**Who it is for**
- Small and mid-sized moulding shops with injection moulding machines of 50 to 160 t, ordering from our catalogue of press accessories.
- Today an operator picks out the sprue, or it falls among the parts.

**Product**
- A pneumatic swing-arm sprue picker. It stands on the fixed platen, reaches into the open mould from above, takes the sprue and drops it beside the press.
- 600 a year.

**Movement**
- Arm stroke 650 mm, kick toward the sprue 120 mm, swing 90°, wrist 90°.
- Swing can be set down to 60° or less, to either side of the press.
- Release point at least 850 mm to the side of the pick-up line.
- Pick with a 500 mm drop: mould held open for 3 s at most.

**Load**
- 2 kg at the jaws.
- Sprues 6 to 9 mm thick.

**Size, parked**
- 850 x 450 x 1,500 mm high above the platen, hoses included.
- 40 kg at most.

**Fits to**
- M10 tapped holes in the platen's top: two rows 145 mm apart, holes at 0, 65 and 105 mm along each row.
- Shop air at 0.49 to 0.69 MPa, G1/4 inlet.
- 220 V single phase.
- Press signals to EUROMAP 12.

**Use**
- One person can clear the space above the mould for a mould change without unbolting the unit, and bring it back to the same place.
- Depth, kick and swing are set with hand tools at most.
- Oil mist and plastic dust are normal.

**Safety**
- If air or power fails, the arm must not fall and the sprue must stay held.
- The press must not close until the arm is clear.

---

**A metre sideways from an 850 mm machine**

The sprue has to land 850 mm to the side, yet the parked machine may be only 850 mm long. A plumb arm that swings about an upright post moves sideways only by its distance from the post, so the beam alone would have to be 850 mm long, which breaks the limit. I let the arm itself do the reaching. It hangs plumb from a beam over the mould, rises, swings about the beam until it lies level, and extends again. With 650 mm of stroke the jaws hold the sprue about 1,004 mm from the swing axis.

The depth stop also halts the level arm, so a shorter drop releases nearer. With a 20 mm gripper cap, a 500 mm drop would end at 829 mm. The cap is 45 mm tall, which makes it 854, and the foot lifts the column by the same 25 mm, so that the drop to the sprue stays as it is.

A telescopic arm would be lower when raised, but it needs a second rail and a drive between stages. A single stage with the swing axis 560 mm above the platen tops out at about 1,378 mm, inside 1,500 mm, so I keep one stage. The price is that the tail of the arm sweeps about 815 mm to the other side as it swings. It can strike people, so a fence must enclose both sweeps, with its gate switch in the stop loop. Its shape depends on the press and the floor, so each shop puts it up before the first run, to the sweeps given in the instructions. Until its gate is shut the valves get no current.

Every move runs between two ends, so air cylinders, stops and shock absorbers are enough. Motors would add position control and brakes for no gain.

**Holding a level arm**

The worst swing load is the arm level and fully out. The payload gives 2 kg x 9.81 x 1.00 m = 20 N m. The arm, wrist and gripper are about 4.3 kg centred some 0.44 m out, another 19 N m. I need about 39 N m.

A rotary actuator could sit on the shaft, but its angle would need separate stops. I use a 40 mm bore, 125 mm stroke cylinder on a crank. At 0.49 MPa it pushes 1,257 mm² x 0.49 = 616 N. At the outer end its lever is 80 mm, so it gives 49 N m, or about 44 after friction. At home it gives only about 20, but there the raised arm is nearly balanced.

The crank has a curved slot centred on the cylinder's tail pivot. Moving the pin along it leaves the home position alone. At 28 mm from the middle the swing is 90°, at 100 mm about 50°, and the side chosen sets the direction.

With the pin at the slot's end, a stalled cylinder brings the crank to an estimated 160 MPa. Cast aluminium would yield at 165, and a failed crank drops the arm, so the crank is ductile iron (EN-GJS-500-7), which yields at 320. The same stall puts 867 N x 0.145 m = 126 N m on the crank's key, or 10.1 kN at the 25 mm seat. An 18 mm key, straight for only 10, would press on the hub with 336 MPa. The hub is therefore 28 mm wide and takes a 22 mm key: 10.1 kN / (14 x 3 mm²) = 240 MPa, with no help from the clamp.

The 30 mm shaft runs in sealed 6206 and 6006 bearings, 130 mm between centres. The cylinder pulls within 5 mm of the rear bearing's middle. Beam, carriage, arm and load weigh about 160 N, up to 0.4 m outside the front bearing: 64 N m, or 24 MPa in the shaft. If the jaws jam while the kick pulls at 0.69 MPa, 182 N x 1.00 m adds 182 N m and brings the shaft to about 93 MPa.

**Kick and drop**

The carriage runs on two hardened 16 mm shafts, 170 mm apart, inside extruded covers that also stiffen the beam. A 20 mm bore cylinder moves it 120 mm. Its bracket and the rear stop clamp to a guide by hand levers. Set more than about 100 mm further out, the bracket would carry its cylinder past the 850 mm limit, so a 100 mm sleeve on the other guide stops it after 80 mm. About 10 kg at 0.4 m/s is 0.8 J, and the drive adds 217 N x 8 mm = 1.7 J. The double-ended absorber takes 4 J.

The arm is a 26 x 36 mm aluminium extrusion on a size 15 profile rail. The extrusion alone has I = 72,000 mm⁴, so 20 N at 0.93 m past the lower block bends it about 1.1 mm. Another 20 mm bore cylinder lifts with 264 mm² x 0.49 = 129 N against 62 N of weight. Going down at 1.2 m/s, 6.3 kg carries 4.5 J and drive and weight add 2.8 J, against a 9 J absorber. A clamp on the rail sets the depth.

**Wrist and jaws**

A rack piston of 16 mm bore turns an 18-tooth pinion. About 84 N at 9 mm gives 0.75 N m. With the arm level, a 2 kg sprue may therefore hang no more than 38 mm off the wrist axis.

The jaws close through a toggle and stand parallel on a 6 mm sprue. Open, they leave 10 mm at the root and 20 mm at the tips. I estimate 60 N a jaw at 6 mm and 43 N at 10 mm, still to be tested. A full-force lift accelerates the load at about 10.6 m/s², so 2 kg pulls with 41 N. Stopping the level arm from 1.2 m/s in 10 mm pulls with 144 N, so 2 kg needs it throttled to 0.64 m/s, for 41 N again. Smooth jaws would need a friction coefficient of 0.34 on a 6 mm sprue and 0.48 at 10 mm, so I give them pointed teeth.

**Clearing the mould**

The column turns 90° on its foot, which moves the beam from over the mould. The column's back then faces the mould, though: the pendant holder stands 86 mm and the conduit about 160 past the platen's edge, drawn 10 mm from the foot. An M16 screw with a long handle clamps the column and a sprung pin finds either position. I relieve the foot's table 0.5 mm deep over 152 mm, so the clamp bears on the rim, where friction has the longest lever.

**How the pieces are made**

Foot, column, root bracket and carriage are sand castings in A356, and the crank is one in ductile iron. Six hundred a year is little for four sets of die-casting tools, and a welded column would need many plates and still have to be bored. Casting asks for 1.2° of draft, 2 mm of stock on milled faces and filleted corners. Beam covers and arm are 6063 extrusions. Small blocks are milled 6061, shafts and pins are steel, and the covers and control box are mostly bent sheet. Cylinders, valves, bearings, rail, absorbers and drag chain are bought.

**When air or current goes**

Five valves, closed in their middle position, serve swing, arm, kick, wrist and grip. Without current they trap the air, so each axis stands and the jaws hold. A pressure switch opens the stop loop below 0.35 MPa. The loaded arm would start to sink near 62 N / 264 mm² = 0.23 MPa. The same loop vents a small cylinder whose spring pushes a 10 mm pin under the raised wrist. A relay pulled only by the arm-up or swung-out switch tells the press that the mould area is free, and the mould-close contact lies in series with it.

Eight tubes and two leads run through a 28 mm conduit to the carriage. It is 770 mm long and the longest reach takes 700. From there the wrist and gripper lines follow a drag chain and go down inside the arm.

**Building and service**

The column goes on the foot first, then shaft, bearings and swing cylinder. Root bracket and guides follow. Rear stop, carriage, cylinder bracket and sleeve slide on before the end plate closes the beam. Arm, wrist, gripper, electrics and valves come last. The control box opens on hinges after four screws, and its wires have slack for that.

**Check against the brief**

- Strokes: met. Arm 650 mm; kick 120 mm, with the rear stop set back 34 of its 66.5 mm; wrist 90°.
- Swing: met at 90° and down to about 50°. The conduit's slack on the second side is to be tested.
- Release point: met at 90° of swing with drops of 500 mm and more; 500 mm gives 854 mm, full stroke 1,004 mm. The depth stop also halts the level arm, so drops under about 496 mm fall short: missed there. The buyer must say whether they matter.
- Pick time: to be tested; I plan 2.7 s.
- Payload: the lift and swing forces suffice, the wrist's only while the load's centre is within 38 mm of its axis; the buyer has yet to say how far off theirs hangs, as more needs a larger rack piston. Grip is to be tested, and the heaviest sprues need the arm throttled.
- Sprue thickness: 6 to 9 mm goes between the jaws.
- Size: met, about 770 x 400 x 1,378 mm of 850 x 450 x 1,500 as delivered, with the conduit. With the kick's bracket out against its sleeve the length is about 827 mm. Mass: met, about 36 of 40 kg, without the check valves.
- Platen holes, air inlet and mains: met; the G1/4 inlet comes with an elbow for 8 mm tube. The foot has all six holes; two M10 bolts are supplied. The EUROMAP 12 signals are to be tested on a press.
- Setting: met with levers and hand tools.
- Mould change: one person can free the column with the clamp's handle and turn it, and the index pin brings the arm back within about 2 mm, but the column's back overhangs the mould: missed. The swivel must turn the other way, and what still overhangs then be worked out.
- Oil and dust: the swing bearings are sealed, but the control box's fan blows unfiltered air over the board: missed there. It needs a filter, or a closed box with its heat worked out; then to be tested.
- Arm on failure: met when raised over the mould, where the pin reaches 9 mm under the wrist. Lower down or swung out only trapped air holds it, so a burst tube lets it sink: missed there. Both ports of the arm and swing cylinders need pilot-operated check valves with a hand release, and their solenoid valves a vented middle, so that the checks shut.
- Sprue on failure: held as long as trapped air lasts; leakage is to be tested. A burst tube lets the return spring open the jaws and the sprue fall: missed there. A spring must close the jaws and air open them, with a larger piston still to be worked out.
- Press interlock: provided, to be tested.

One weak spot remains. If the jaws jam with the arm fully down at 0.69 MPa, each ball bush sees 217 N x 1.00 m / 0.054 m / 2 = 2.0 kN, above its static rating of about 1.2 kN. A longer carriage would cure that but eat into the beam. It stays open: before release the bushes must stand at least 92 mm apart, or the kick get its own regulator, set to 0.40 MPa.

**Still to be drawn**

The check valves and the sprung jaws are not yet in the model that follows. The pilot lines between each cylinder's ports and the gripper's larger piston have to be worked out first, and both changes hold up its release, as do the swivel, the fan and the ball bushes.

design.py (build123d, millimetres) builds the pieces and their assembly, and ends with product, the parts list, where each made piece names the folder of its shop programs. Its other words: bodies: what moves as one, the first standing still; joins: how the copies of a body hold; joints: a tree, each at 0 in the pose drawn; flexible: thin and springy; stops: copies that meet at the end of a range; loops: pins that close a linkage; couples: gears, screws, belts and cables; followers: pushed along until they touch; springs: their two ends; cables: drawn only; order: each copy with the way it comes from, and how far; show: about six seconds of the product at work; stands: false if it is held, hung or bolted down; mounted: what a wall, door or bench holds; hosted: borne by the machine named in part_of; edge: stands at a table's edge; part_of: the larger machine; in_place: wound, tied or threaded where it sits; yearly: how many are made in a year; spec: the ratings, loads, sizes and flows of such a product; drives: what moves each axis; tools: tool points with their payload. Part 1 of 5:

FILE: design.py
"""Pneumatic swing-arm sprue picker: 650 mm arm, 120 mm kick, 90 degree swing, wrist and gripper."""
import math
from functools import cache

from build123d import *


PX, NX, PY, NY, PZ, NZ = (1, 0, 0), (-1, 0, 0), (0, 1, 0), (0, -1, 0), (0, 0, 1), (0, 0, -1)
LOW = Align.CENTER, Align.CENTER, Align.MIN
HIGH = Align.CENTER, Align.CENTER, Align.MAX
PITCH = {3: 0.5, 4: 0.7, 5: 0.8, 6: 1, 8: 1.25, 10: 1.5, 12: 1.75, 16: 2}
CLEAR = {3: 3.4, 4: 4.5, 5: 5.5, 6: 6.6, 8: 9, 10: 11}
SINK = {4: 8, 5: 10, 6: 11, 8: 14}  # counterbores for socket heads
CLINCH_HOLE = 5.4  # for self-clinching nuts M4
G18, G18_PITCH = 9.73, 0.907  # ISO 228 G1/8 air ports
G14, G14_PITCH = 13.16, 1.337  # ISO 228 G1/4 air inlet
LEAD = 0.5  # lead-in chamfer
PRESS = 0.02  # seats of pins and outer rings are so much under size
DRAFT, STOCK = 1.2, 2  # castings: draft angle, machining stock

# Axes
AXIS_Z = 535  # swing axis; heights count from 25 over the platen
ARM_X = -258  # arm and wrist axis from the swivel axis
SWIVEL, SWING, WRIST = 90, 90, 90
KICK_STROKE, KICK_OUT = 120, 86  # the kick's stroke, and how far its rod stands out
ARM_STROKE, ARM_SET = 650, 515  # the arm's stroke, and the depth that the stop is set to

# Foot and swivel
FOOT_W, FOOT_L, FOOT_T, FOOT_R, FOOT_CUT = 182, 200, 14, 16, (32, 42)
FOOT_Z = -25  # the foot's underside, on the platen; it lifts the column as far as the tall gripper cap lowers the jaws
FOOT_TOP = FOOT_Z + FOOT_T
BOLT_X, BOLT_Y, BOLT_L = 72.5, (-75, -10, 30), 30  # M10 platen bolts
LEDGE_X = 61  # the bolts' milled ledges begin here
TOWER_W, TOWER_L, TOWER_R, TOWER_WALL = 110, 100, 10, 8
TABLE_D, TABLE_UNDER, TABLE_Z = 180, 114, 127
TABLE_CONE = 110, 94  # the table's underside runs into the tower: diameter, height
RELIEF_D, RELIEF_DEPTH = 152, 0.5  # the table is relieved in the middle, so that the swivel clamps on its rim
LOCK_SEAT_D, LOCK_SEAT_Z = 50, 105
KING_D, KING_HEAD, KING_END, KING_KEY_Z = 35, (60, 10), 107, 117
KING_KEY, SHAFT_KEY, CRANK_KEY = (6, 6, 14), (8, 7, 40), (8, 7, 22)  # DIN 6885 A
KING_KEYWAY = KING_KEY[0] + 0.08, 2.8  # width and depth in the foot, where the key slides
LOCK_HEAD, HANDLE_Z, HANDLE_D, HANDLE_L = (48, 32), 89, 12, 180
HANDLE_HOLE, HANDLE_WAYS = 12.2, (90, 150, 210)  # the handle takes the hole that faces the window when the screw is tight
SWIVEL_D, SWIVEL_FLAT, SWIVEL_T = 188, 82, 15
COLUMN_Z = TABLE_Z + SWIVEL_T
SWIVEL_SCREWS = [(x, y) for x in (-42, 42) for y in (-34, 34)]
SWIVEL_DOWELS = [(-48, 0), (48, 0)]
INDEX_R, INDEX_PIN, INDEX_HOLE, INDEX_LIFT = 83, 6, 6.3, 6
LIMIT_R, LIMIT_PIN, LIMIT_DEPTH = 70, 8, 7  # the swivel's stop pin runs in a groove
LIMIT_ARC = SWIVEL - 0.2  # short by the pin's play, so that the index pin drops at either stop

# Column
FLANGE_T, GUSSET_X, GUSSET = 15, (-12, 46), (20, 36, 8)  # gussets: reach, height, thickness
TRUNK = [(-68, 150), (71, 150), (71, AXIS_Z), (-35, AXIS_Z), (-46, 415), (-68, 280)]  # side outline
TRUNK_Y, TRUNK_R, TRUNK_BLEND, WALL = 57, 10, 250, 6
HEAD_R, HEAD_X = 58, (-40, 82)
FRONT_FACE_X, FRONT_BOSS_D, REAR_FACE_X, REAR_BOSS_D = -45, 90, 102, 82
HEAD_ROOM_X, CORE_D, FLOOR_HOLE_D = (-22, 76), 52, 72
FRONT_BEARING, REAR_BEARING, REAR_BEARING_X = (30, 62, 16), (30, 55, 13), 87  # 6206 and 6006
COVER_T, COVER_PCD = 4.5, 75
TAIL_Z, TAIL_BOSS_D = 162, 30
TAIL_D, TAIL_X = 12, (58, 118)  # the swing cylinder's pin is pressed through a boss that goes on inside the column
TAIL_SCREW_X = 68  # a set screw in the column's sole locks the pin
TAIL_GROOVE, TAIL_GROOVE_X = (11.5, 1.1), 114.3  # DIN 471
PAD_Y, PADS = 61, [(x, z) for x in (-20, 45) for z in (350, 490)]
WINDOW, WINDOW_D = (-10, 402), 25  # cable way through the column
MAINS_AT = -32, 190

# Swing
SHAFT_D, COLLAR_D, CRANK_SEAT_D = 30, 40, 25
HUB_X, HUB_D = (-116, -60), 66
NUT_D, NUT_X, NUT_HOLE_Z = 44, (100, 112), 7.5
CRANK_X, CRANK_ARC_X, CRANK_WEB_X = (113, 141), 128, 131
CRANK_KEY_X, HUB_KEYWAY = 126.5, 3.3
CRANK_HUB_D, CRANK_LUG, PINCH_Z, PINCH_SEAT_Y = 54, (40, 47), 33, -13
CRANK_BAND, CRANK_SLOT, CRANK_REACH = 32, 10.5, 100
SWING_X, SWING_STROKE, SWING_PINS = 98, 125, 286  # the cylinder's plane, stroke and closed length between pins
CRANK_PIN_Y = 28  # 28 gives a swing of 90 degrees, 100 gives 50
SWING_LEAN = math.degrees(math.asin(CRANK_PIN_Y / SWING_PINS))
CRANK_PIN_Z = TAIL_Z + SWING_PINS * math.cos(math.radians(SWING_LEAN))
SWING_SHOULDER, SWING_EYE, SWING_TIES = 208, 25, (85, 143)  # along the cylinder, from its tail pin
SWING_REEDS = 59, 174  # over the piston at the two ends of its stroke
ROD_END_H, ROD_END_W = 50, 16  # ISO 12240-4, M12
END_WASHER = 38, 6

# Beam; heights from the swing axis
BEAM_X, BEAM_Y, BEAM_H = (-617, -51), 118, 52
BEAM_FLAT, BEAM_LIP_Y, BEAM_WALL, BEAM_SEAT_Y = 25, 92, 2.5, 110
BEAM_SCREW_X, BEAM_SCREW_Z, BEAM_SPOT_Y = (-607, -93, -57), 16.5, 113.5
CHANNEL_H = BEAM_H - 2 * BEAM_WALL
GUIDE_D, GUIDE_Y, GUIDE_X = 16, 85, (-608, -90)
END_PLATE_X = -620, -598
END_DIP = 44, 28  # half width and depth
WING_X, WING_H, WING_SCREW_X = -112, 45, -70
GUIDE_BOSS_X, GUIDE_BOSS_D = -127, 30  # the guides' bosses end the rear stop's travel before the drag chain can meet the hub
BRACKET_X, STOP_X = (-418, -396), (-213.5, -193.5)
BRACKET_SLEEVE = 28, 100  # diameter and length; it stops the bracket before the kick cylinder makes the machine longer than 850
LEVER_Y, SLIT, CLAMP_END_Y, CLAMP_HINGE_Y = -64, 3.2, -52, -103
LEVER_WAYS = 130, -63
KICK_BUFFER_Y, KICK_BUFFER_Z = -63, -41
NOSE_D, NOSE_L, ROD_TIP = 22, 20, 44  # ISO 6432, 20 mm bore: M22 x 1.5 nose, M8 rod

# Carriage, arm, wrist and gripper; from where the arm's axis crosses the swing axis
BACK_X, BLOCK_X, CARRIAGE_X, CARRIAGE_Z = -40, -28, 22, (-73, 83)
FRONT_Y, LUG_Y = -52, -21
BUSH, BUSH_X = (16, 28, 37), (-49, 5)  # two LM16UU on each shaft
BUSH_SEAT = BUSH[1] + 0.03  # with room for retaining compound
HOUSING_D, HOUSING_END = 40, 36
BLOCK_Z, BLOCK_HOLES = (-40, 50), 26  # size 15 guide blocks
LIFT_Y, LIFT_SEAT_Z, LIFT_LUG, LIFT_SCREW_Z = 42, -51, 19, -62  # the arm cylinder
BUFFER_Y, BUFFER_STROKE, BUFFER_CAP, BUFFER_L = -33, 10, 14, 70
DOWN_BUFFER_Z, UP_LUG_Z = 137, -47
KICK_LUG_X, KICK_BUFFER = (-2, 11), (64, 8, 8)  # body, stroke, cap
KICK_BUFFER_X = sum(KICK_LUG_X) / 2
HANGER_SCREWS = [(-11.5, -66), (11.5, -66)]
CHAIN_FOOT_T, CHAIN_FOOT_SCREWS = 4, [(-10, 59), (14, 59)]
CHAIN_FOOT_CUT = 54  # leaves the rear lever room to lift and ratchet
TOP_SCREWS = [(-33.5, -14), (-33.5, 20)]
GLAND_AT, UNION_AT = (20, 76), (-25.5, LIFT_Y)
ELBOW_R, ELBOW_Z, ELBOW_REACH = 28, 35, 52  # the conduit's swivelling elbow
ARM_W, ARM_D, ARM_Z = 26, 36, (-83, 812)
ARM_WALL, ARM_RAIL_WALL, ARM_BACK_WALL = 2.5, 5, 4
ARM_PORTS = [(15, -12), (15, 12)]  # screw ports
TUBE_HOLE_D, TUBE_HOLE_Z = 16, (-66, 605)
RAIL, RAIL_Z, RAIL_PITCH = 15, (-75, 810), 60
RAIL_SCREW_Z = [sum(RAIL_Z) / 2 + RAIL_PITCH * k for k in range(-7, 8)]
STOP_Z = DOWN_BUFFER_Z + BUFFER_CAP + ARM_SET  # underside of the stroke stop's finger
STOP_BODY, STOP_FINGER, STOP_SCREW_X, STOP_SCREW_Z = (-38, -1, 30, -24, 14), (-12, 9, -44), -21, (-15, 3)
STOP_FLOOR, STOP_SLOT, STOP_LIP_X = -RAIL - 0.1, 5.4, -6  # the T-slot's head; its lips lie free in the rail's grooves
STOP_ROOT_R = 5.5  # the finger's root is rounded at both sides and underneath
TIE_Z = 188, 303, 421, 533
HANGER, HANGER_Z = (42, 8), (-168, -57)
LOCK_AT, LOCK_SIZE, LOCK_HOLES, LOCK_STROKE = (-3, -149), (34, 42), 24, 12
SENSOR_AT = 11, -110
ARM_FOOT_Z, ARM_FOOT_X, ARM_FOOT_Y = -103, (-16, 29), (-44, 56)
WRIST_X, WRIST_Y, WRIST_Z = (-15, 29), 40, (-141, ARM_FOOT_Z)
WRIST_SCREWS = [(-8, -24), (-8, 24)]
WRIST_BEARING, WRIST_BEARING_Z = (12, 24, 6), (-138, -111)  # 6901
MODULE, TEETH, TEETH_W, BACKLASH = 1, 18, 14, 0.1
RACK_X, RACK_Z, RACK_L, RACK_FLAT = 14, -122, 59.8, 32
RACK_RING, RACK_SEAL = 21, 27  # so far out that no seal crosses the pinion's window, even when it is fitted
RACK_TRAVEL = math.pi * MODULE * TEETH * WRIST / 360
PISTON_BORE, PISTON_D, SEAL_ROOT, SEAL_W, SEAL_SEAT = 16, 15.6, 12.5, 2.65, (19.2, 2.4)  # O-rings 12 x 2 and 16 x 2
GUIDE_RING, RING_GROOVE = (12.9, 15.9, 4), 4.2  # split rings keep the pistons off their bores
WRIST_CAP_T, SPIGOT_D, SPIGOT_L, SEAL_LEAD = 9, 15.9, 3, 0.4
CAP_SCREWS = [(RACK_X + x, RACK_Z + z) for x in (-10, 10) for z in (-14, 14)]
GRIP_W, GRIP_D, GRIP_Z, GRIP_CAP_Z, CROSS_PIN_Z = 22, 40, (-329, -189), -144, -151
GRIP_SCREWS = [(-6, -15), (6, 15)]
GRIP_BORE_Z, GRIP_PISTON_Z, GRIP_PORT_Z, GRIP_ROD_D = -263, (-237, -223), -207, 8
GRIP_SEAL_Z, GRIP_RING_Z, ROD_BUSH = -227, -233.5, (GRIP_ROD_D, 10, 10)
FORK_W, FORK_Z = 10, -275
SPRING_D, SPRING_WIRE, SPRING_FREE, SPRING_COILS = 12, 1, 42, 9
PIVOT_Y, PIVOT_Z, PIVOT_D, PIVOT_L = 11, -321, 5, 28
JAW_L, JAW_W, JAW_PAD_Z, JAW_BAND_Z, JAW_TAIL = 43, 20, -12, -20, (4.5, 24)
JAW_GAP, JAW_OPEN, JAW_SHUT = 6, 9.5, 3  # the faces are parallel on a sprue of 6, and turn so far out and in from there
JAW_FACE = JAW_GAP / 2 - PIVOT_Y
TOOTH_PITCH, TOOTH_H = 3, 1.3  # pointed teeth
TOOTH_ROWS, TOOTH_FILES = [2 - JAW_L + TOOTH_PITCH * k for k in range(8)], [TOOTH_PITCH * (k - 2.5) for k in range(6)]
TONGUE, TONGUE_Z, LINK_L, LINK_T, LINK_PIN = 3, 10, 17, 3, 3  # toggle


def toggle(angle):
    """With the jaws open by that angle: y and z of a tail pin, and z of the rod's pin."""
    c, s = math.cos(math.radians(angle)), math.sin(math.radians(angle))
    y, z = PIVOT_Y + JAW_TAIL[0] * c - JAW_TAIL[1] * s, PIVOT_Z + JAW_TAIL[0] * s + JAW_TAIL[1] * c
    return y, z, z + math.sqrt(LINK_L**2 - y**2)


TAIL_Y, TAIL_PIN_Z, ROD_PIN_Z = toggle(JAW_OPEN)
GRIP_TRAVEL = round(ROD_PIN_Z - toggle(-JAW_SHUT)[2], 1)
SLOT_X, SLOT_W, SLOT_Y, SLOT_Z = (-3.5, 3.5), 4.2, -11.5, (-265, -205)  # the grip switches slide in two grooves
REED, REED_SCREW_Z, REED_LEAD_Z = (4, 22), -225, (-245, -257)
REED_Z = [GRIP_PISTON_Z[1] + 2 - drop for drop in (0, GRIP_TRAVEL)]  # over the magnet with the jaws open, and shut on nothing

# Drag chain; same origin as the carriage
CHAIN_X, CHAIN_Y, CHAIN_W, CHAIN_H, CHAIN_PITCH, CHAIN_R = 49, -119, 36, 22, 37, 49
CHAIN_START_Z, CHAIN_LOOP_Z, CHAIN_LINKS, CHAIN_STILL = 232, 738, 19, 3
CHAIN_FACE_Y = CHAIN_Y - CHAIN_H / 2
CHAIN_BACK_Y = CHAIN_Y + 2 * CHAIN_R + CHAIN_H / 2
CHAIN_SCREWS, CHAIN_PLATE_T = [(-3, 46), (7, 57)], 2.5  # across, and from the end pin
TROUGH_W, TROUGH_D, TROUGH_Z, TROUGH_T = 46, 28, (117, 305), 1.5
TROUGH_SLOT_Z, TROUGH_SCREW_X = 153, (-8, 8)
CHAIN_WAY = -108, 109  # the tubes pass up through the chain foot here
CHAIN_HANGER_Z = 622, 660

# Control box, on the column's front
BOX_X, BOX_Y, BOX_Z, BOX_T, BOX_R = (-34, 70), -120, (256, 498), 1.2, 3.8
BOX_TAB_X, BOX_TAB_Z = (-20, 62), (205, 514)
BOX_SCREWS = [(x, z) for x in (-14, 54) for z in (215, 508)]
HINGE_X, HINGE_Y, HINGES = -27, -68, ((498.3, 1, 20), (255.7, -1, 54))  # face, way and length of each pivot block
SWITCH_AT, FAN_AT, FAN_HOLES, FUSE_AT = (-2, 469.5), (1, 426), 40, (42, 423)
BUZZER_AT, BUZZER_EARS = (43.5, 469), 17.5
PLUG_AT, PLUG_SCREWS = (15, -92), 63.5  # IEC 60807 D-sub, 37 poles
BOX_SEAM, BOX_EDGE_Y = 0.4, -76  # the gap of its seams; where the wall on the hinge side ends
VENT, VENT_Y, VENT_X = (2, 16), -74, range(-14, 55, 4)  # the fan's air leaves through the bottom
CHASSIS_T, CHASSIS_GAP, CHASSIS_LIP_Y = 2, 0.5, -82
CHASSIS_X, CHASSIS_Z = ((a + BOX_T + CHASSIS_GAP, b - BOX_T - CHASSIS_GAP) for a, b in (BOX_X, BOX_Z))
CHASSIS_SCREWS = [(-22, 270), (54, 270), (54, 396), (-22, 485)]
SUPPLY_AT, TERMINAL_PITCH, TERMINAL_H, BOX_EARTH_AT = (35, 456), 7.62, 15, (-96, 445)
EARTH_SCREWS = [(x, 445) for x in (-22, -10, 2)]  # one each for the wires of door, cord and supply
BOARD_PLUGS = {"power": (28, 46), "air": (15.5, 46), "valves": (-12, 46), "sensors": (-37, 14), "alarm": (38, 26), "pendant": (38, -24), "press": (-8, -45)}
BOARD_AT, BOARD_SIZE, BOARD_HOLES, BOARD_T, STANDOFF = (17, 331), (88, 106), (78, 96), 1.6, 10

# Valves, on the column's back
VALVE_X, VALVE_Z, VALVE_BACK_Y, VALVE_PLATE_T, VALVE_COVER_T = (-48, 68), (330, 590), 165, 2.5, 1.2
VALVE_COVER_SCREWS = [(76, 345), (76, 405)]
VALVE_LIP_SCREWS = [(-25, 575), (45, 575)]
MANIFOLD_AT, MANIFOLD, VALVE_PITCH = (10, 445), (104, 25, 58), 19
MANIFOLD_SCREWS = [(-47, 22), (47, -22)]
VALVE_STATIONS = [MANIFOLD_AT[0] + VALVE_PITCH * k for k in (2, 1, 0, -1, -2)]  # swing, arm, kick, wrist, grip
VALVE_H, VALVE_PORT, VALVE_SCREW = 27, 9.5, (5.5, 22)
CONDUIT_AT, CONDUIT_D, THROTTLE_AT, THROTTLE_HOLE, LEAD_HOLE = (40, 118), 28, (5, 112), (-34, 112), (42, 80)
LOUVRES, LOUVRE_AT, LOUVRE_PITCH, LOUVRE_SLANT = (34, 40, 46, 46, 46, 44, 40, 34, 26, 18, 12), (104, 545), 17, 35  # their lengths, and the top one's lower end
SWING_THROTTLES = [(142, 352), (120, 352)]  # clear of the swing cylinder at its greatest lean
HOLDER_X, HOLDER_Z, HOLDER_D = (-63, 12), (325, 500), 22
HOLDER_SCREWS = [(-25, 400), (-25, 480)]
REGULATOR_AT, REGULATOR_SCREWS = (18, 92, 254), [(4, 272), (32, 272)]


# ---------------------------------------------------------------- shared features
def facing(point, way, x=None):
    """A place whose z axis points that way."""
    return Plane(origin=point, x_dir=x, z_dir=way).location


def outline(plane, *points):
    """A closed outline on a plane; a third number rounds that corner."""
    if sum(a[0] * b[1] - a[1] * b[0] for a, b in zip(points, points[1:] + points[:1])) < 0:
        points = points[::-1]
    with BuildSketch() as sketch:
        with BuildLine():
            Polyline(*(p[:2] for p in points), close=True)
        make_face()
        for p in points:
            if len(p) > 2:
                fillet(sketch.vertices().sort_by_distance((*p[:2], 0))[0], p[2])
    return plane * sketch.sketch.face()


def panel(plane, u, v, radius=0):
    """A rectangle from u[0] to u[1] and from v[0] to v[1]."""
    corner = (radius,) if radius else ()
    return outline(plane, (u[0], v[0], *corner), (u[1], v[0], *corner), (u[1], v[1], *corner), (u[0], v[1], *corner))


def front(y=0):
    """The plane at that y, with x across and z up; it faces -y."""
    return Plane.XZ.offset(-y)


def side(x=0):
    """The plane at that x, with y across and z up; it faces +x."""
    return Plane.YZ.offset(x)


def level(z=0):
    return Plane.XY.offset(z)


def stepped(start, *steps, bore=0, lead=LEAD):
    """Half section of a turned piece along z. Each step is (diameter, end); outer corners are chamfered."""
    radii = [bore / 2, *(d / 2 for d, _ in steps), bore / 2]
    ends = [start, *(z for _, z in steps)]
    points = []
    for k, z in enumerate(ends):
        a, b = radii[k], radii[k + 1]
        c = min(lead, abs(b - a)) if 0 < k < len(steps) else min(lead, abs(b - a) / 3)
        corner = [(a, z), (b - c, z), (b, z + c)] if b > a else [(a, z - c), (a - c, z), (b, z)]
        points += [p for i, p in enumerate(corner) if i == 0 or math.dist(p, corner[i - 1]) > 1e-6]
    if bore and lead:
        c = min(lead, (radii[1] - radii[0]) / 3, (radii[-2] - radii[-1]) / 3)
        points = [(bore / 2, start + c), (bore / 2 + c, start), *points[1:-1], (bore / 2 + c, ends[-1]), (bore / 2, ends[-1] - c)]
    return outline(Plane.XZ, *points)


def strip(plane, thickness, radius, *points):
    """Section of a bent sheet: one face runs through the points, the metal lies to their left. A third number is that bend's own inner radius."""
    ways = [(Vector(*b[:2]) - Vector(*a[:2])).normalized() for a, b in zip(points, points[1:])]
    lefts = [Vector(-w.Y, w.X) for w in ways]
    near, far = [], []
    for k, p in enumerate(points):
        a, b = lefts[max(k - 1, 0)], lefts[min(k, len(lefts) - 1)]
        q = Vector(*p[:2]) + (a + b) * (thickness / (1 + a.dot(b)))
        r, turn = p[2] if len(p) > 2 else radius, a.cross(b).Z
        near.append((*p[:2], r + thickness * (turn > 0)) if abs(turn) > 1e-6 else p[:2])
        far.append((q.X, q.Y, r + thickness * (turn < 0)) if abs(turn) > 1e-6 else (q.X, q.Y))
    return outline(plane, *near, *far[::-1])


def inside_corners(part):
    """The sharp inside edges of a casting, where its pattern gets a fillet."""
    beside = {}
    for face in part.faces():
        for edge in face.edges():
            beside.setdefault(edge, []).append(face)
    found = []
    for edge, faces in beside.items():
        if len(faces) == 2 and edge.length > 0.01:
            a, b = (face.normal_at(edge @ 0.5) for face in faces)
            if a.dot(b) < 0.9 and part.is_inside(edge @ 0.5 + (a - b).normalized() * 0.3):
                found.append(edge)
    return found


class Block(BasePartObject):
    """A box between two values on each axis."""

    def __init__(self, x, y, z, mode=Mode.ADD):
        corner = Plane((min(x), min(y), min(z)))
        super().__init__(Solid.make_box(*(abs(b - a) for a, b in (x, y, z)), corner), mode=mode)


class Round(BasePartObject):
    """A cylinder between two heights."""

    def __init__(self, d, z0, z1, mode=Mode.ADD):
        super().__init__(Solid.make_cylinder(d / 2, abs(z1 - z0), level(min(z0, z1))), mode=mode)


class Hexagon(BasePartObject):
    """A hexagon between two heights, by its width across flats."""

    def __init__(self, across, z0, z1, mode=Mode.ADD):
        face = outline(level(z0), *(polar(across / math.sqrt(3), 60 * k) for k in range(6)))
        super().__init__(Solid.extrude(face, (0, 0, z1 - z0)), mode=mode)


class Drilled(BasePartObject):
    """A stepped hole down from the current place. Each step is (diameter, depth); a blind one ends in the drill's point."""

    def __init__(self, *steps, point=False, lead=0, above=0):
        r = steps[0][0] / 2
        points = [(0, above), (r + lead, above)] + [(r + lead, 0), (r, -lead)][not above :] * bool(lead)
        for (d, depth), after in zip(steps, [*steps[1:], None]):
            points += [(d / 2, -depth)] + ([(after[0] / 2, -depth)] if after else [(0, -depth - 0.18 * d * point)])
        super().__init__(Solid.revolve(outline(Plane.XZ, *points), 360, Axis.Z), mode=Mode.SUBTRACT)


class Tapped(Drilled):
    """A tapped hole at its major diameter; under a blind thread the core runs on for three pitches."""

    def __init__(self, d, depth, through=False, pitch=None, above=0):
        pitch = pitch or PITCH[d]
        core = [] if through else [(round(d - pitch + 0.01, 1), depth + 3 * pitch)]
        super().__init__((d, depth), *core, point=not through, above=above)


def at_front(y, points):
    return [facing((x, y, z), NY) for x, z in points]


def at_back(y, points):
    return [facing((x, y, z), PY) for x, z in points]


def at_top(z, points):
    return [facing((x, y, z), PZ) for x, y in points]


def at_bottom(z, points):
    return [facing((x, y, z), NZ) for x, y in points]


def at_left(x, points):
    return [facing((x, y, z), NX) for y, z in points]


def at_right(x, points):
    return [facing((x, y, z), PX) for y, z in points]


def grid(centre, across, high=None):
    """The four corners of a hole pattern."""
    return [(centre[0] + i * across / 2, centre[1] + j * (high or across) / 2) for i in (-1, 1) for j in (-1, 1)]


def span(centre, size):
    return centre - size / 2, centre + size / 2


def polar(radius, angle):
    return radius * math.cos(math.radians(angle)), radius * math.sin(math.radians(angle))


COVER_SCREWS = [polar(COVER_PCD / 2, a) for a in (45, 135, 225, 315)]
GUIDES = [(-GUIDE_Y, 0), (GUIDE_Y, 0)]
BLOCK_SCREWS = [p for z in BLOCK_Z for p in grid((0, z), BLOCK_HOLES)]
BUZZER_SCREWS = [(BUZZER_AT[0] + s * BUZZER_EARS, BUZZER_AT[1] - s * BUZZER_EARS) for s in (-1, 1)]
SUPPLY_SCREWS = [(SUPPLY_AT[0], SUPPLY_AT[1] + z) for z in (-27.5, 27.5)]
MANIFOLD_HOLES = [(MANIFOLD_AT[0] + x, MANIFOLD_AT[1] + z) for x, z in MANIFOLD_SCREWS]
REED_SCREW = SLOT_Y - REED[0] / 2, REED_SCREW_Z
JACK_POSTS = [(x, PLUG_AT[1]) for x in span(PLUG_AT[0], PLUG_SCREWS)]
HINGE_SCREWS = [(HINGE_X, z + way * (length - 9)) for z, way, length in HINGES]
CHAIN_HANGER_SCREWS = [(6, z) for z in (CHAIN_HANGER_Z[0] + 8, CHAIN_HANGER_Z[1] - 8)]


def chain_pins(drop=0.0):
    """The chain's pins (y, z) when the arm has dropped so far: up the trough, over the bend, down beside the arm."""

    def pins(top):
        def path(s):
            angle = min(max(s - top, 0) / CHAIN_R, math.pi)
            return CHAIN_Y + CHAIN_R * (1 - math.cos(angle)), min(s, top) + CHAIN_R * math.sin(angle) - max(s - top - math.pi * CHAIN_R, 0)

        s, found = CHAIN_START_Z, [path(CHAIN_START_Z)]
        for _ in range(CHAIN_LINKS):
            s += CHAIN_PITCH
            for _ in range(6):
                s += CHAIN_PITCH - math.dist(path(s), found[-1])
            found.append(path(s))
        return found

    top, end = CHAIN_LOOP_Z - drop / 2, pins(CHAIN_LOOP_Z)[-1][1] - drop
    for _ in range(4):
        top += (end - pins(top)[-1][1]) / 2
    return pins(top)


def chain_headings(drop=0.0):
    pins = chain_pins(drop)
    return [math.degrees(math.atan2(abs(b[0] - a[0]), b[1] - a[1])) for a, b in zip(pins, pins[1:])]


CHAIN_END_Z = chain_pins()[-1][1]
CHAIN_END_SCREWS = [(CHAIN_X + x, CHAIN_END_Z - z) for x, z in CHAIN_SCREWS]
CHAIN_START_SCREWS = [(CHAIN_X + x, CHAIN_START_Z - z) for x, z in CHAIN_SCREWS]
TROUGH_SCREWS = [(CHAIN_X + x, TROUGH_SLOT_Z) for x in TROUGH_SCREW_X]


# ---------------------------------------------------------------- foot and swivel
@cache
def foot_body():
    """The foot as moulded, parted at y = 0, with stock under the plate and on the table."""
    w, l, (cut_x, cut_y) = FOOT_W / 2, FOOT_L / 2, FOOT_CUT
    ridge = math.tan(math.radians(DRAFT))
    with BuildPart() as plate:
        extrude(panel(front(), (-w - 5, w + 5), (FOOT_Z - STOCK - 1.5, FOOT_TOP + 4)), l, both=True, taper=DRAFT)
        half = [(w - l * ridge, -l, FOOT_R), (w, 0), (w - (l - cut_y) * ridge, l - cut_y, FOOT_R), (w - cut_x, l, FOOT_R)]
        extrude(outline(level(FOOT_Z - 10), *half, *((-p[0], *p[1:]) for p in half[::-1])), 40, mode=Mode.INTERSECT)
    with BuildPart() as table:
        extrude(panel(front(), (-w - 5, w + 5), (TABLE_CONE[1] - 10, TABLE_Z + STOCK + 1.5)), l, both=True, taper=DRAFT)
        revolve(outline(Plane.XZ, (0, TABLE_CONE[1] - 6), (TABLE_CONE[0] / 2 - 10, TABLE_CONE[1] - 6), (TABLE_D / 2, TABLE_UNDER, 4), (TABLE_D / 2, TABLE_Z + 10), (0, TABLE_Z + 10)), mode=Mode.INTERSECT)
    with BuildPart() as foot:
        a, b = TOWER_W / 2, TOWER_L / 2
        half = [(a, -b, TOWER_R), (a + b * ridge, 0), (a, b, 3)]
        extrude(outline(level(FOOT_TOP - 4), *half, *((-p[0], *p[1:]) for p in half[::-1])), TABLE_UNDER - FOOT_TOP + 10)
        add(plate.part)
        fillet([e for e in foot.edges() if abs(e.center().X) < a + 2 and abs(e.center().Y) < b + 1 and e.bounding_box().size.Z < 3 and e.length < TOWER_W and FOOT_TOP < e.center().Z < FOOT_TOP + FOOT_T], 8)
        add(table.part)
        fillet(inside_corners(foot.part), 4)
    return foot.part


@cache
def foot_room():
    """The room for the lock screw, open to the back."""
    a = TOWER_W / 2 - TOWER_WALL
    with BuildPart() as room:
        extrude(panel(front(TOWER_L), (-a, a), (FOOT_TOP + 7, LOCK_SEAT_Z - STOCK), 8), TOWER_L * 1.5 - TOWER_WALL)
        fillet(room.edges().group_by(Axis.Y)[0], 5)
    return room.part


@cache
def make_foot():
    with BuildPart() as foot:
        add(foot_body())
        add(foot_room(), mode=Mode.SUBTRACT)
        Block((-150, 150), (-150, 150), (FOOT_Z, TABLE_Z), mode=Mode.INTERSECT)
        for s in (-1, 1):  # ledges for the bolts
            Block((s * LEDGE_X, s * FOOT_W), span(0, 2 * FOOT_L), (FOOT_TOP, FOOT_TOP + 20), mode=Mode.SUBTRACT)
        with Locations(at_bottom(FOOT_Z, [(x, y) for x in (-BOLT_X, BOLT_X) for y in BOLT_Y])):
            Drilled((CLEAR[10], FOOT_T + 1))
        with Locations(facing((0, 0, FOOT_Z), NZ)):
            Drilled((LOCK_SEAT_D, LOCK_SEAT_Z - FOOT_Z))  # way in and seat of the lock screw
        with Locations((0, 0, TABLE_Z - RELIEF_DEPTH)):
            Cone(RELIEF_D / 2, RELIEF_D / 2 + RELIEF_DEPTH, RELIEF_DEPTH, align=LOW, mode=Mode.SUBTRACT)
            Drilled((KING_D, TABLE_Z - LOCK_SEAT_Z), lead=1)
        Block((0, KING_D / 2 + KING_KEYWAY[1]), span(0, KING_KEYWAY[0]), (LOCK_SEAT_Z - STOCK - 1, TABLE_Z), mode=Mode.SUBTRACT)  # keyway
        with Locations(at_top(TABLE_Z, [polar(INDEX_R, 180), polar(INDEX_R, 180 + SWIVEL)])):
            Drilled((INDEX_HOLE, 9), point=True, lead=LEAD)
        with Locations(at_top(TABLE_Z - RELIEF_DEPTH, [polar(LIMIT_R, SWIVEL / 2)])):
            Drilled((LIMIT_PIN - PRESS, 12 - RELIEF_DEPTH), point=True, lead=LEAD)
    return foot.part


def swivel_outline(z):
    with BuildSketch(level(z)) as sketch:
        Circle(SWIVEL_D / 2)
        with Locations((SWIVEL_FLAT, 0)):
            Rectangle(SWIVEL_D, 2 * SWIVEL_FLAT, align=(Align.MAX, Align.CENTER), mode=Mode.INTERSECT)
    return sketch.sketch


@cache
def make_swivel_plate():
    with BuildPart() as plate:
        extrude(swivel_outline(0), SWIVEL_T)
        with Locations(facing((0, 0, 0), NZ)):
            Drilled((KING_D, SWIVEL_T), lead=LEAD)
        with Locations(at_bottom(0, SWIVEL_SCREWS)):
            Drilled((SINK[8], 9), (CLEAR[8], SWIVEL_T))
        with Locations(at_bottom(0, SWIVEL_DOWELS)):
            Drilled((8.03, SWIVEL_T))
        with Locations(facing((-INDEX_R, 0, 0), NZ)):
            Drilled((12.5, SWIVEL_T))
        with BuildSketch():
            SlotArc(Edge.make_circle(LIMIT_R, start_angle=-LIMIT_ARC / 2, end_angle=LIMIT_ARC / 2), LIMIT_PIN + 0.2)
        extrude(amount=LIMIT_DEPTH, mode=Mode.SUBTRACT)
    return plate.part


@cache
def make_king_pin():
    """Keyed into the foot."""
    end = KING_END - COLUMN_Z
    with BuildPart() as pin:
        revolve(stepped(end, (KING_D - 0.06, -2), (KING_D - 1, 0), (KING_HEAD[0], KING_HEAD[1])))
        with Locations((0, 0, KING_HEAD[1])):
            Tapped(16, KING_HEAD[1] - end, through=True)
        with BuildSketch(side(KING_D / 2 - 3.5)):
            with Locations((0, KING_KEY_Z - COLUMN_Z)):
                SlotOverall(KING_KEY[2], KING_KEY[0], rotation=90)
        extrude(amount=5, mode=Mode.SUBTRACT)
    return pin.part


@cache
def make_lock_screw():
    with BuildPart() as screw:
        revolve(stepped(-LOCK_HEAD[1], (LOCK_HEAD[0], 0), (13, 4), (16, 32), lead=1.5))
        with Locations([facing((*polar(LOCK_HEAD[0] / 2, a), HANDLE_Z - LOCK_SEAT_Z), (*polar(1, a), 0), (*polar(1, a + 90), 0)) for a in HANDLE_WAYS]):
            Drilled((HANDLE_HOLE, LOCK_HEAD[0]))
        with Locations(facing((0, 0, -LOCK_HEAD[1]), NZ)):
            Tapped(8, LOCK_HEAD[1] + HANDLE_Z - LOCK_SEAT_Z, through=True)  # the handle's set screw
    return screw.part


@cache
def make_lock_handle():
    with BuildPart() as handle:
        revolve(stepped(1 - LOCK_HEAD[0] / 2, (HANDLE_D, HANDLE_L), lead=1))
    return handle.part


# ---------------------------------------------------------------- column
def trunk(wall, top):
    (x0, z0), (x1, _), _, (x2, z2), (x3, z3), (x4, z4) = TRUNK
    low = z0 if not wall else COLUMN_Z + FLANGE_T - 2
    with BuildPart() as part:
        shape = outline(front(), (x0 + wall, low), (x1 - wall, low), (x1 - wall, top), (x2 + wall, top), (x3 + wall, z3, TRUNK_BLEND), (x4 + wall, z4, TRUNK_BLEND))
        extrude(shape, TRUNK_Y - wall, both=True, taper=DRAFT)
        fillet([e for e in part.edges() if abs(e.center().Y) > TRUNK_Y - wall - 0.1 and e.bounding_box().size.Z > 5], TRUNK_R - wall)
    return part.part


@cache
def column_body():
    """The column as moulded, parted at y = 0, with stock on the faces that are milled."""
    (x0, x1), a, b = HEAD_X, FRONT_FACE_X - STOCK, REAR_FACE_X
    with BuildPart() as flange:
        extrude(panel(front(), (-SWIVEL_D, SWIVEL_FLAT + STOCK + 1), (COLUMN_Z - STOCK - 1.5, COLUMN_Z + FLANGE_T + 1)), SWIVEL_FLAT, both=True, taper=DRAFT)
        with Locations((0, 0, COLUMN_Z)):
            Cylinder(SWIVEL_D / 2, 60, mode=Mode.INTERSECT)
    with BuildPart() as column:
        add(trunk(0, AXIS_Z))
        add(flange.part)
        split(bisect_by=front(), keep=Keep.BOTTOM)
        fillet(inside_corners(column.part), 5)
        mirror(about=front())
        head = outline(level(AXIS_Z), (a - 2, 0), (b + 1, 0), (b, REAR_BOSS_D / 2 - 1, 2), (x1 + 2, REAR_BOSS_D / 2, 3), (x1, HEAD_R, 9), (x0, HEAD_R, 8), (x0 - 1, FRONT_BOSS_D / 2, 3), (a, FRONT_BOSS_D / 2 - 0.5))
        revolve(head, Axis((0, 0, AXIS_Z), PX))
        fillet([e for e in inside_corners(column.part) if e.center().Z > AXIS_Z - 2 * HEAD_R], 5)
        with Locations(facing((TRUNK[1][0] - 3, 0, TAIL_Z), PX)):
            Cylinder(TAIL_BOSS_D / 2, SWIVEL_FLAT + STOCK + 3 - TRUNK[1][0], align=LOW)
        for x in GUSSET_X:
            reach, high, t = GUSSET
            z = COLUMN_Z + FLANGE_T - 3
            with BuildSketch(front(4 - TRUNK_Y)):
                add(panel(Plane.XY, span(x, t + 2), (z, z + high + 7)))
            with BuildSketch(front(-TRUNK_Y - reach)):
                add(panel(Plane.XY, span(x, t - 2), (z, z + 4)))
            loft()
        with Locations(at_back(TRUNK_Y - 1, PADS)):
            Cone(11, 10, PAD_Y - TRUNK_Y + 1, align=LOW)
    return column.part


@cache
def column_room():
    """The hollow of trunk and head, with the cored holes through the floor and the bearing bosses."""
    with BuildPart() as room:
        add(trunk(WALL, AXIS_Z - HEAD_R - 2))
        fillet([e for e in room.edges() if e.bounding_box().size.Z < 3 and abs(e.center().Y) > 1 and not COLUMN_Z + 2 * FLANGE_T < e.center().Z < AXIS_Z - HEAD_R - 5], 3)
        Block((HEAD_ROOM_X[0] + 6, TRUNK[1][0] - WALL - 5), span(0, 2 * (TRUNK_Y - WALL - 2)), (AXIS_Z - HEAD_R - 10, AXIS_Z - 5))
        revolve(outline(level(AXIS_Z), (FRONT_FACE_X - 30, 0), (REAR_FACE_X + 30, 0), (REAR_FACE_X + 30, CORE_D / 2 + 3), (REAR_FACE_X + 1, CORE_D / 2 + 3), (REAR_FACE_X - 4, CORE_D / 2), (HEAD_ROOM_X[1], CORE_D / 2), (HEAD_ROOM_X[1] - 2, HEAD_R - WALL, 5), (HEAD_ROOM_X[0] - 1, HEAD_R - WALL, 5), (HEAD_ROOM_X[0] - 1, CORE_D / 2), (FRONT_FACE_X - 30, CORE_D / 2)), Axis((0, 0, AXIS_Z), PX))
        with Locations((0, 0, COLUMN_Z - 40)):
            Cylinder(FLOOR_HOLE_D / 2, 40 + FLANGE_T + 5, align=LOW)
        with Locations(facing((TAIL_X[0], 0, TAIL_Z), PX)):
            Cylinder(TAIL_BOSS_D / 2 - 2, 2 * WALL, align=LOW, mode=Mode.SUBTRACT)
    return room.part


@cache
def make_column():
    with BuildPart() as column:
        add(column_body())
        add(column_room(), mode=Mode.SUBTRACT)
        Block((-150, 150), (-150, 150), (COLUMN_Z - 20, COLUMN_Z), mode=Mode.SUBTRACT)
        Block((FRONT_FACE_X - 20, FRONT_FACE_X), span(0, 100), span(AXIS_Z, 100), mode=Mode.SUBTRACT)
        Block((SWIVEL_FLAT, SWIVEL_FLAT + 20), span(0, 120), span(TAIL_Z, 60), mode=Mode.SUBTRACT)
        with Locations(facing((FRONT_FACE_X, 0, AXIS_Z), NX)):  # both bearing seats, bored from the front
            Drilled((FRONT_BEARING[1] - PRESS, FRONT_BEARING[2]), (REAR_BEARING[1] - PRESS, REAR_FACE_X - FRONT_FACE_X), lead=LEAD)
        with Locations(at_left(FRONT_FACE_X, [(y, AXIS_Z + z) for y, z in COVER_SCREWS])):
            Tapped(4, 10)
        with Locations(facing((SWIVEL_FLAT, 0, TAIL_Z), PX)):
            Drilled((TAIL_D - 0.03, SWIVEL_FLAT - TAIL_X[0]), lead=LEAD)
        with Locations(facing((TAIL_SCREW_X, 0, COLUMN_Z), NZ)):
            Tapped(6, TAIL_Z - COLUMN_Z - 3, through=True)
        with Locations(at_bottom(COLUMN_Z, SWIVEL_SCREWS)):
            Tapped(8, FLANGE_T + 4, through=True)
        with Locations(at_bottom(COLUMN_Z, SWIVEL_DOWELS)):
            Drilled((8 - PRESS, FLANGE_T + 4), lead=LEAD)
        with Locations(facing((-INDEX_R, 0, COLUMN_Z), NZ)):
            Tapped(12, FLANGE_T + 4, through=True)  # M12 x 1.5 for the index plunger
        with Locations(at_front(-TRUNK_Y, BOX_SCREWS)):
            Tapped(5, 11)
        with Locations(at_front(-TRUNK_Y, CHASSIS_SCREWS + HINGE_SCREWS + EARTH_SCREWS)):
            Tapped(4, 10)
        with Locations(at_back(PAD_Y, PADS)):
            Tapped(6, 13)
        with Locations(at_back(TRUNK_Y, REGULATOR_SCREWS)):
            Tapped(5, WALL + 3, through=True)
        with Locations(at_back(TRUNK_Y, [MAINS_AT])):
            Tapped(16, WALL + 3, through=True)  # M16 x 1.5 for the mains gland
        with Locations(at_front(-TRUNK_Y, [WINDOW]) + at_back(TRUNK_Y, [WINDOW])):
            Drilled((WINDOW_D, WALL + 3), lead=LEAD)
    return column.part


# ---------------------------------------------------------------- swing
@cache
def make_swing_shaft():
    """Along z, which becomes the product's x."""
    seat = FRONT_FACE_X + FRONT_BEARING[2]
    with BuildPart() as shaft:
        revolve(stepped(HUB_X[0] + 1, (SHAFT_D - 0.02, HUB_X[1]), (COLLAR_D, FRONT_FACE_X), (SHAFT_D + 0.01, seat + 2), (SHAFT_D - 0.6, REAR_BEARING_X - 2), (SHAFT_D + 0.01, NUT_X[0] - 1), (27.6, NUT_X[0] + 3), (SHAFT_D, CRANK_X[0]), (CRANK_SEAT_D - 0.02, CRANK_X[1] - 1)))
        with Locations(facing((0, 0, HUB_X[0] + 1), NZ), (0, 0, CRANK_X[1] - 1)):
            Tapped(8, 20)
        for (w, h, length), d, z in ((SHAFT_KEY, SHAFT_D, sum(HUB_X) / 2), (CRANK_KEY, CRANK_SEAT_D, CRANK_KEY_X)):
            with BuildSketch(side(d / 2 - h / 2 - 0.5)):
                with Locations((0, z)):
                    SlotOverall(length, w, rotation=90)
            extrude(amount=h, mode=Mode.SUBTRACT)
    return shaft.part


@cache
def make_shaft_spacer():
    """Between the inner rings."""
    with BuildPart() as spacer:
        revolve(stepped(0, (37, REAR_BEARING_X - FRONT_FACE_X - FRONT_BEARING[2]), bore=SHAFT_D + 0.3))
    return spacer.part


@cache
def make_shaft_nut():
    """M30 x 1.5, with two holes for a pin spanner and a set screw that locks it."""
    with BuildPart() as nut:
        revolve(stepped(0, (37, 3), (NUT_D, NUT_X[1] - NUT_X[0]), bore=SHAFT_D))
        with Locations(at_right(NUT_D / 2, [(0, NUT_HOLE_Z)]) + at_left(-NUT_D / 2, [(0, NUT_HOLE_Z)])):
            Drilled((5, 3.5), point=True)
        with Locations(at_back(NUT_D / 2, [(0, NUT_HOLE_Z)])):
            Tapped(6, NUT_D / 2, through=True)
    return nut.part


@cache
def make_bearing_cover():
    with BuildPart() as cover:
        revolve(stepped(0, (FRONT_BOSS_D - 2, COVER_T), bore=55))
        with Locations(at_top(COVER_T, COVER_SCREWS)):
            Drilled((CLEAR[4], COVER_T), lead=2.3)
    return cover.part


@cache
def make_end_washer():
    with BuildPart() as washer:
        revolve(stepped(0, (END_WASHER[0], END_WASHER[1]), lead=1))
        with Locations((0, 0, END_WASHER[1])):
            Drilled((CLEAR[8], END_WASHER[1]), lead=4.5)
    return washer.part


def crank_arc(x, width):
    """A band about the cylinder's tail pin, so that the crank pin can be moved without changing the home position."""
    reach = math.degrees(math.asin(CRANK_REACH / SWING_PINS))
    with BuildSketch() as sketch:
        with BuildLine():
            path = CenterArc((0, TAIL_Z - AXIS_Z), SWING_PINS, 90 - reach, 2 * reach)
        SlotArc(path, width)
    face = sketch.sketch.face()
    return side(x) * (face if face.normal_at().Z > 0 else -face)


@cache
def crank_body():
    """The crank as moulded, about the swing axis; the flask parts at its outer face."""
    x, top = CRANK_X[1] + STOCK, TAIL_Z - AXIS_Z + SWING_PINS
    with BuildSketch(side(x)) as hub:
        Circle(CRANK_HUB_D / 2)
        add(panel(Plane.XY, span(0, CRANK_LUG[0]), (0, CRANK_LUG[1]), 6))
        fillet([v for v in hub.vertices() if abs(abs(v.X) - CRANK_LUG[0] / 2) < 0.1 and v.Y < CRANK_HUB_D / 2], 8)
    with BuildPart() as crank:
        for face, end in ((hub.sketch.face(), CRANK_X[0] - STOCK), (crank_arc(x, CRANK_BAND), CRANK_ARC_X - STOCK), (outline(side(x), (-22, -8), (-18, top + 32, 30), (-CRANK_REACH, top - 3), (CRANK_REACH, top - 3), (18, top + 32, 30), (22, -8)), CRANK_WEB_X)):
            extrude(-face if face.normal_at().X > 0 else face, x - end, taper=DRAFT)
        fillet(inside_corners(crank.part), 4)
    return crank.part


@cache
def make_crank():
    with BuildPart() as crank:
        add(crank_body())
        Block(CRANK_X, (-150, 150), (-150, 150), mode=Mode.INTERSECT)
        Block((CRANK_X[0], CRANK_ARC_X), (-150, 150), (-150, -40), mode=Mode.SUBTRACT)
        extrude(crank_arc(CRANK_X[0], CRANK_SLOT), 30, mode=Mode.SUBTRACT)
        with Locations(facing((CRANK_X[0], 0, 0), NX)):
            Drilled((CRANK_SEAT_D, 30), lead=1)
        Block(CRANK_X, span(0, CRANK_KEY[0]), (-CRANK_SEAT_D / 2 - HUB_KEYWAY, 0), mode=Mode.SUBTRACT)  # keyway
        Block(CRANK_X, span(0, SLIT), (0, CRANK_LUG[1] + 1), mode=Mode.SUBTRACT)
        with Locations(facing((sum(CRANK_X) / 2, -CRANK_LUG[0] / 2, PINCH_Z), NY)):
            Drilled((SINK[6], CRANK_LUG[0] / 2 + PINCH_SEAT_Y), (CLEAR[6], CRANK_LUG[0] / 2), (6, CRANK_LUG[0] + 1), above=1)
    return crank.part


@cache
def make_crank_pin():
    """Along z from the rod end's middle; a screw through the slot clamps it to the crank."""
    w, end = ROD_END_W / 2, CRANK_ARC_X - SWING_X
    with BuildPart() as pin:
        revolve(stepped(-w - 15, (10, -w - 2.7), (7.7, 0.3 - w), (11.98, w), (16, w + 3), (22, end)))
        with Locations((0, 0, end)):
            Tapped(10, 13)
        for s in (-1, 1):  # spanner flats
            Block((s * 9.5, s * 12), (-12, 12), (w + 1, end - 7), mode=Mode.SUBTRACT)
    return pin.part


@cache
def make_tail_pin():
    """Along z, which becomes the product's x; a circlip keeps the swing cylinder on it."""
    with BuildPart() as pin:
        revolve(stepped(TAIL_X[0], (TAIL_D - 0.01, TAIL_X[1])))
        revolve(panel(Plane.XZ, (TAIL_GROOVE[0] / 2, TAIL_D), (TAIL_GROOVE_X, TAIL_GROOVE_X + TAIL_GROOVE[1])), mode=Mode.SUBTRACT)
    return pin.part

# ---------------------------------------------------------------- beam
@cache
def root_body():
    """The root bracket as moulded, parted level with the swing axis."""
    x0, x1, y = WING_X, BEAM_X[1] + STOCK, BEAM_SEAT_Y + STOCK
    with BuildPart() as root:
        half = [(x0, y, 3), (x1, y, 3), (x1, 66, 5), (HUB_X[1] - 4, 50, 10)]
        extrude(outline(level(), *half, *((p[0], -p[1], p[2]) for p in half[::-1])), WING_H / 2, both=True, taper=DRAFT)
        for s in (-1, 1):
            for way in (-1, 1):  # pockets leave a web and two ribs
                pocket = panel(level(way * (WING_H / 2 + 1)), (x0 + 9, HUB_X[1] - 13), sorted((s * 38, s * 68)), 7)
                extrude(-pocket if way > 0 else pocket, WING_H / 2 - 4, taper=5, mode=Mode.SUBTRACT)
        fillet([e for e in root.edges() if abs(abs(e.center().Z) - 5) < 0.01], 3)
        revolve(outline(level(), (HUB_X[0] - STOCK - 2, 0), (HUB_X[1] + STOCK + 2, 0), (HUB_X[1] + STOCK, HUB_D / 2, 4), (HUB_X[0] - STOCK, HUB_D / 2, 4)), Axis.X)
        boss = outline(front(), (GUIDE_BOSS_X - STOCK - 1, 0), (x0 + 2, 0), (x0 + 2, GUIDE_BOSS_D / 2), (GUIDE_BOSS_X - STOCK, GUIDE_BOSS_D / 2, 1.5))
        with Locations([(0, *at) for at in GUIDES]):
            add(Solid.revolve(boss, 360, Axis.X))
        fillet(inside_corners(root.part), 2)
    return root.part


@cache
def make_root_bracket():
    with BuildPart() as root:
        add(root_body())
        Block((GUIDE_BOSS_X, BEAM_X[1]), span(0, 2 * BEAM_SEAT_Y), (-50, 50), mode=Mode.INTERSECT)
        for x in ((GUIDE_BOSS_X, HUB_X[0]), (HUB_X[1], 0)):
            Block(x, span(0, HUB_D + 10), (-50, 50), mode=Mode.SUBTRACT)
        with Locations(facing((HUB_X[1], 0, 0), PX)):
            Drilled((SHAFT_D, 60), lead=1)
        Block(HUB_X, span(0, SHAFT_KEY[0]), (-SHAFT_D / 2 - HUB_KEYWAY, 0), mode=Mode.SUBTRACT)  # keyway
        with Locations(at_left(GUIDE_BOSS_X, GUIDES)):
            Drilled((GUIDE_D, GUIDE_X[1] - GUIDE_BOSS_X), lead=LEAD)
        with Locations(at_right(BEAM_X[1], GUIDES)):
            Drilled((SINK[8], BEAM_X[1] - WING_SCREW_X), (CLEAR[8], BEAM_X[1] - GUIDE_X[1] + 1))
        screws = [(x, z) for x in BEAM_SCREW_X[1:] for z in (-BEAM_SCREW_Z, BEAM_SCREW_Z)]
        with Locations(at_front(-BEAM_SEAT_Y, screws) + at_back(BEAM_SEAT_Y, screws)):
            Tapped(6, 14)
    return root.part


@cache
def make_guide_shaft():
    with BuildPart() as guide:
        revolve(stepped(0, (GUIDE_D - 0.01, GUIDE_X[1] - GUIDE_X[0]), lead=1))
        with Locations(facing((0, 0, 0), NZ), (0, 0, GUIDE_X[1] - GUIDE_X[0])):
            Tapped(8, 19)
    return guide.part


def beam_side():
    """The outer line of a beam cover, from its flat upward."""
    return [(BEAM_Y, BEAM_FLAT / 2, 6), (BEAM_Y - 4.5, BEAM_H / 2, 4)]


def beam_section(x):
    h = CHANNEL_H / 2
    half = [*beam_side(), (BEAM_LIP_Y, BEAM_H / 2, 1), (BEAM_LIP_Y, h, 1), (BEAM_SEAT_Y, h, 0.4), (BEAM_SEAT_Y, 12, 1), (BEAM_Y - 3, 8, 2)]
    return outline(side(x), *half, *((y, -z, r) for y, z, r in half[::-1]))


@cache
def make_beam_cover():
    with BuildPart() as cover:
        extrude(beam_section(BEAM_X[0]), BEAM_X[1] - BEAM_X[0])
        with Locations(at_back(BEAM_Y, [(x, z) for x in BEAM_SCREW_X for z in (-BEAM_SCREW_Z, BEAM_SCREW_Z)])):
            Drilled((11, BEAM_Y - BEAM_SPOT_Y), (CLEAR[6], BEAM_Y - BEAM_SEAT_Y + 4))
    return cover.part


@cache
def make_end_plate():
    """Its dip lets the kick cylinder and its tubes pass when the stroke is shifted outward."""
    (x0, x1), h, (w, deep) = END_PLATE_X, CHANNEL_H / 2 - 0.2, END_DIP

    def shape(x, end, high):
        half = [(0, -deep - 14), (w + 6, -deep - 14, 14), (w + 22, -high, 12), *((y, -z, *c) for y, z, *c in end[::-1]), *end, (w + 4, high, 10), (w, -deep, 12)]
        return outline(side(x), *half[1:], *((-p[0], *p[1:]) for p in half[:0:-1]))

    with BuildPart() as plate:
        extrude(shape(x0, beam_side(), BEAM_H / 2), x1 - x0)
        for s in (-1, 1):  # the ends go into the covers
            with BuildSketch(side(BEAM_X[0])):
                add(panel(Plane.XY, sorted((s * (BEAM_LIP_Y - 8), s * 130)), (-40, 40)))
                add(outline(Plane.XY, (s * 70, -h - 9), (s * 84, -h - 3), (s * 87, -h, 6), (s * BEAM_SEAT_Y, -h, 1), (s * BEAM_SEAT_Y, h, 1), (s * 87, h, 6), (s * 84, h + 3), (s * 70, h + 9)), mode=Mode.SUBTRACT)
            extrude(amount=x1 - BEAM_X[0], mode=Mode.SUBTRACT)
        with Locations(at_right(x1, GUIDES)):
            Drilled((GUIDE_D, x1 - GUIDE_X[0]), lead=LEAD)
        with Locations(at_left(x0, GUIDES)):
            Drilled((SINK[8], 8), (CLEAR[8], 14))
        screws = [(BEAM_SCREW_X[0], z) for z in (-BEAM_SCREW_Z, BEAM_SCREW_Z)]
        with Locations(at_front(-BEAM_SEAT_Y, screws) + at_back(BEAM_SEAT_Y, screws)):
            Tapped(6, 14)
    return plate.part


@cache
def make_bracket_sleeve():
    """Along z from the end plate; a set screw holds it on the guide."""
    d, long = BRACKET_SLEEVE
    with BuildPart() as sleeve:
        revolve(stepped(0, (d, long), bore=GUIDE_D + 0.02))
        with Locations(at_right(d / 2, [(0, long / 2)])):
            Tapped(6, d / 2, through=True)
    return sleeve.part


def clamp_end():
    """The outline that the cylinder bracket and the rear stop share: a slider in the beam cover, and a finger for the absorber."""
    h, y = CHANNEL_H / 2 - 0.5, 0.5 - BEAM_SEAT_Y
    return [(CLAMP_END_Y, h, 2), (y, h, 2), (y, -h, 2), (KICK_BUFFER_Y - 11, -h, 6), (KICK_BUFFER_Y - 11, KICK_BUFFER_Z - 10, 6), (CLAMP_END_Y, KICK_BUFFER_Z - 10, 6)]


def clamp_slit(x):
    return outline(side(x), (CLAMP_HINGE_Y, -SLIT / 2, 1.55), (CLAMP_END_Y + 1, -SLIT / 2), (CLAMP_END_Y + 1, SLIT / 2), (CLAMP_HINGE_Y, SLIT / 2, 1.55))


@cache
def make_rear_stop():
    t, h = STOP_X[1] - STOP_X[0], CHANNEL_H / 2 - 0.5
    with BuildPart() as stop:
        extrude(outline(side(), *clamp_end()), t)
        with Locations(at_right(t, GUIDES[:1])):
            Drilled((GUIDE_D + 0.03, t), lead=LEAD)
        extrude(clamp_slit(0), t, mode=Mode.SUBTRACT)
        with Locations((t / 2, LEVER_Y, h)):
            Drilled((CLEAR[8], h), (8, h + 20), (6.8, h + 24), point=True)
    return stop.part


@cache
def make_cylinder_bracket():
    t, h = BRACKET_X[1] - BRACKET_X[0], CHANNEL_H / 2 - 0.5
    with BuildPart() as bracket:
        bridge = [(CLAMP_END_Y, -19, 6), (24, -19, 12), (40, -14, 12), (GUIDE_Y + 14, -14, 13), (GUIDE_Y + 14, 14, 13), (40, 14, 12), (24, 19, 12), (-20, 19, 8), (-38, -SLIT / 2, 6), (CLAMP_END_Y, -SLIT / 2)]
        extrude(outline(side(), *clamp_end(), *bridge), t)
        with Locations(at_right(t, GUIDES)):
            Drilled((GUIDE_D + 0.03, t), lead=LEAD)
        with Locations(at_right(t, [(0, 0)])):
            Tapped(NOSE_D, t, through=True, pitch=1.5)
        with Locations(at_right(t, [(KICK_BUFFER_Y, KICK_BUFFER_Z)])):
            Tapped(8, t, through=True)
        extrude(clamp_slit(0), t, mode=Mode.SUBTRACT)
        with Locations((t / 2, LEVER_Y, h)):
            Drilled((CLEAR[8], h), (8, h + 20), (6.8, h + 24), point=True)
        with Locations((t - 8, 0, 19)):
            Tapped(6, 12, through=True)
    return bracket.part
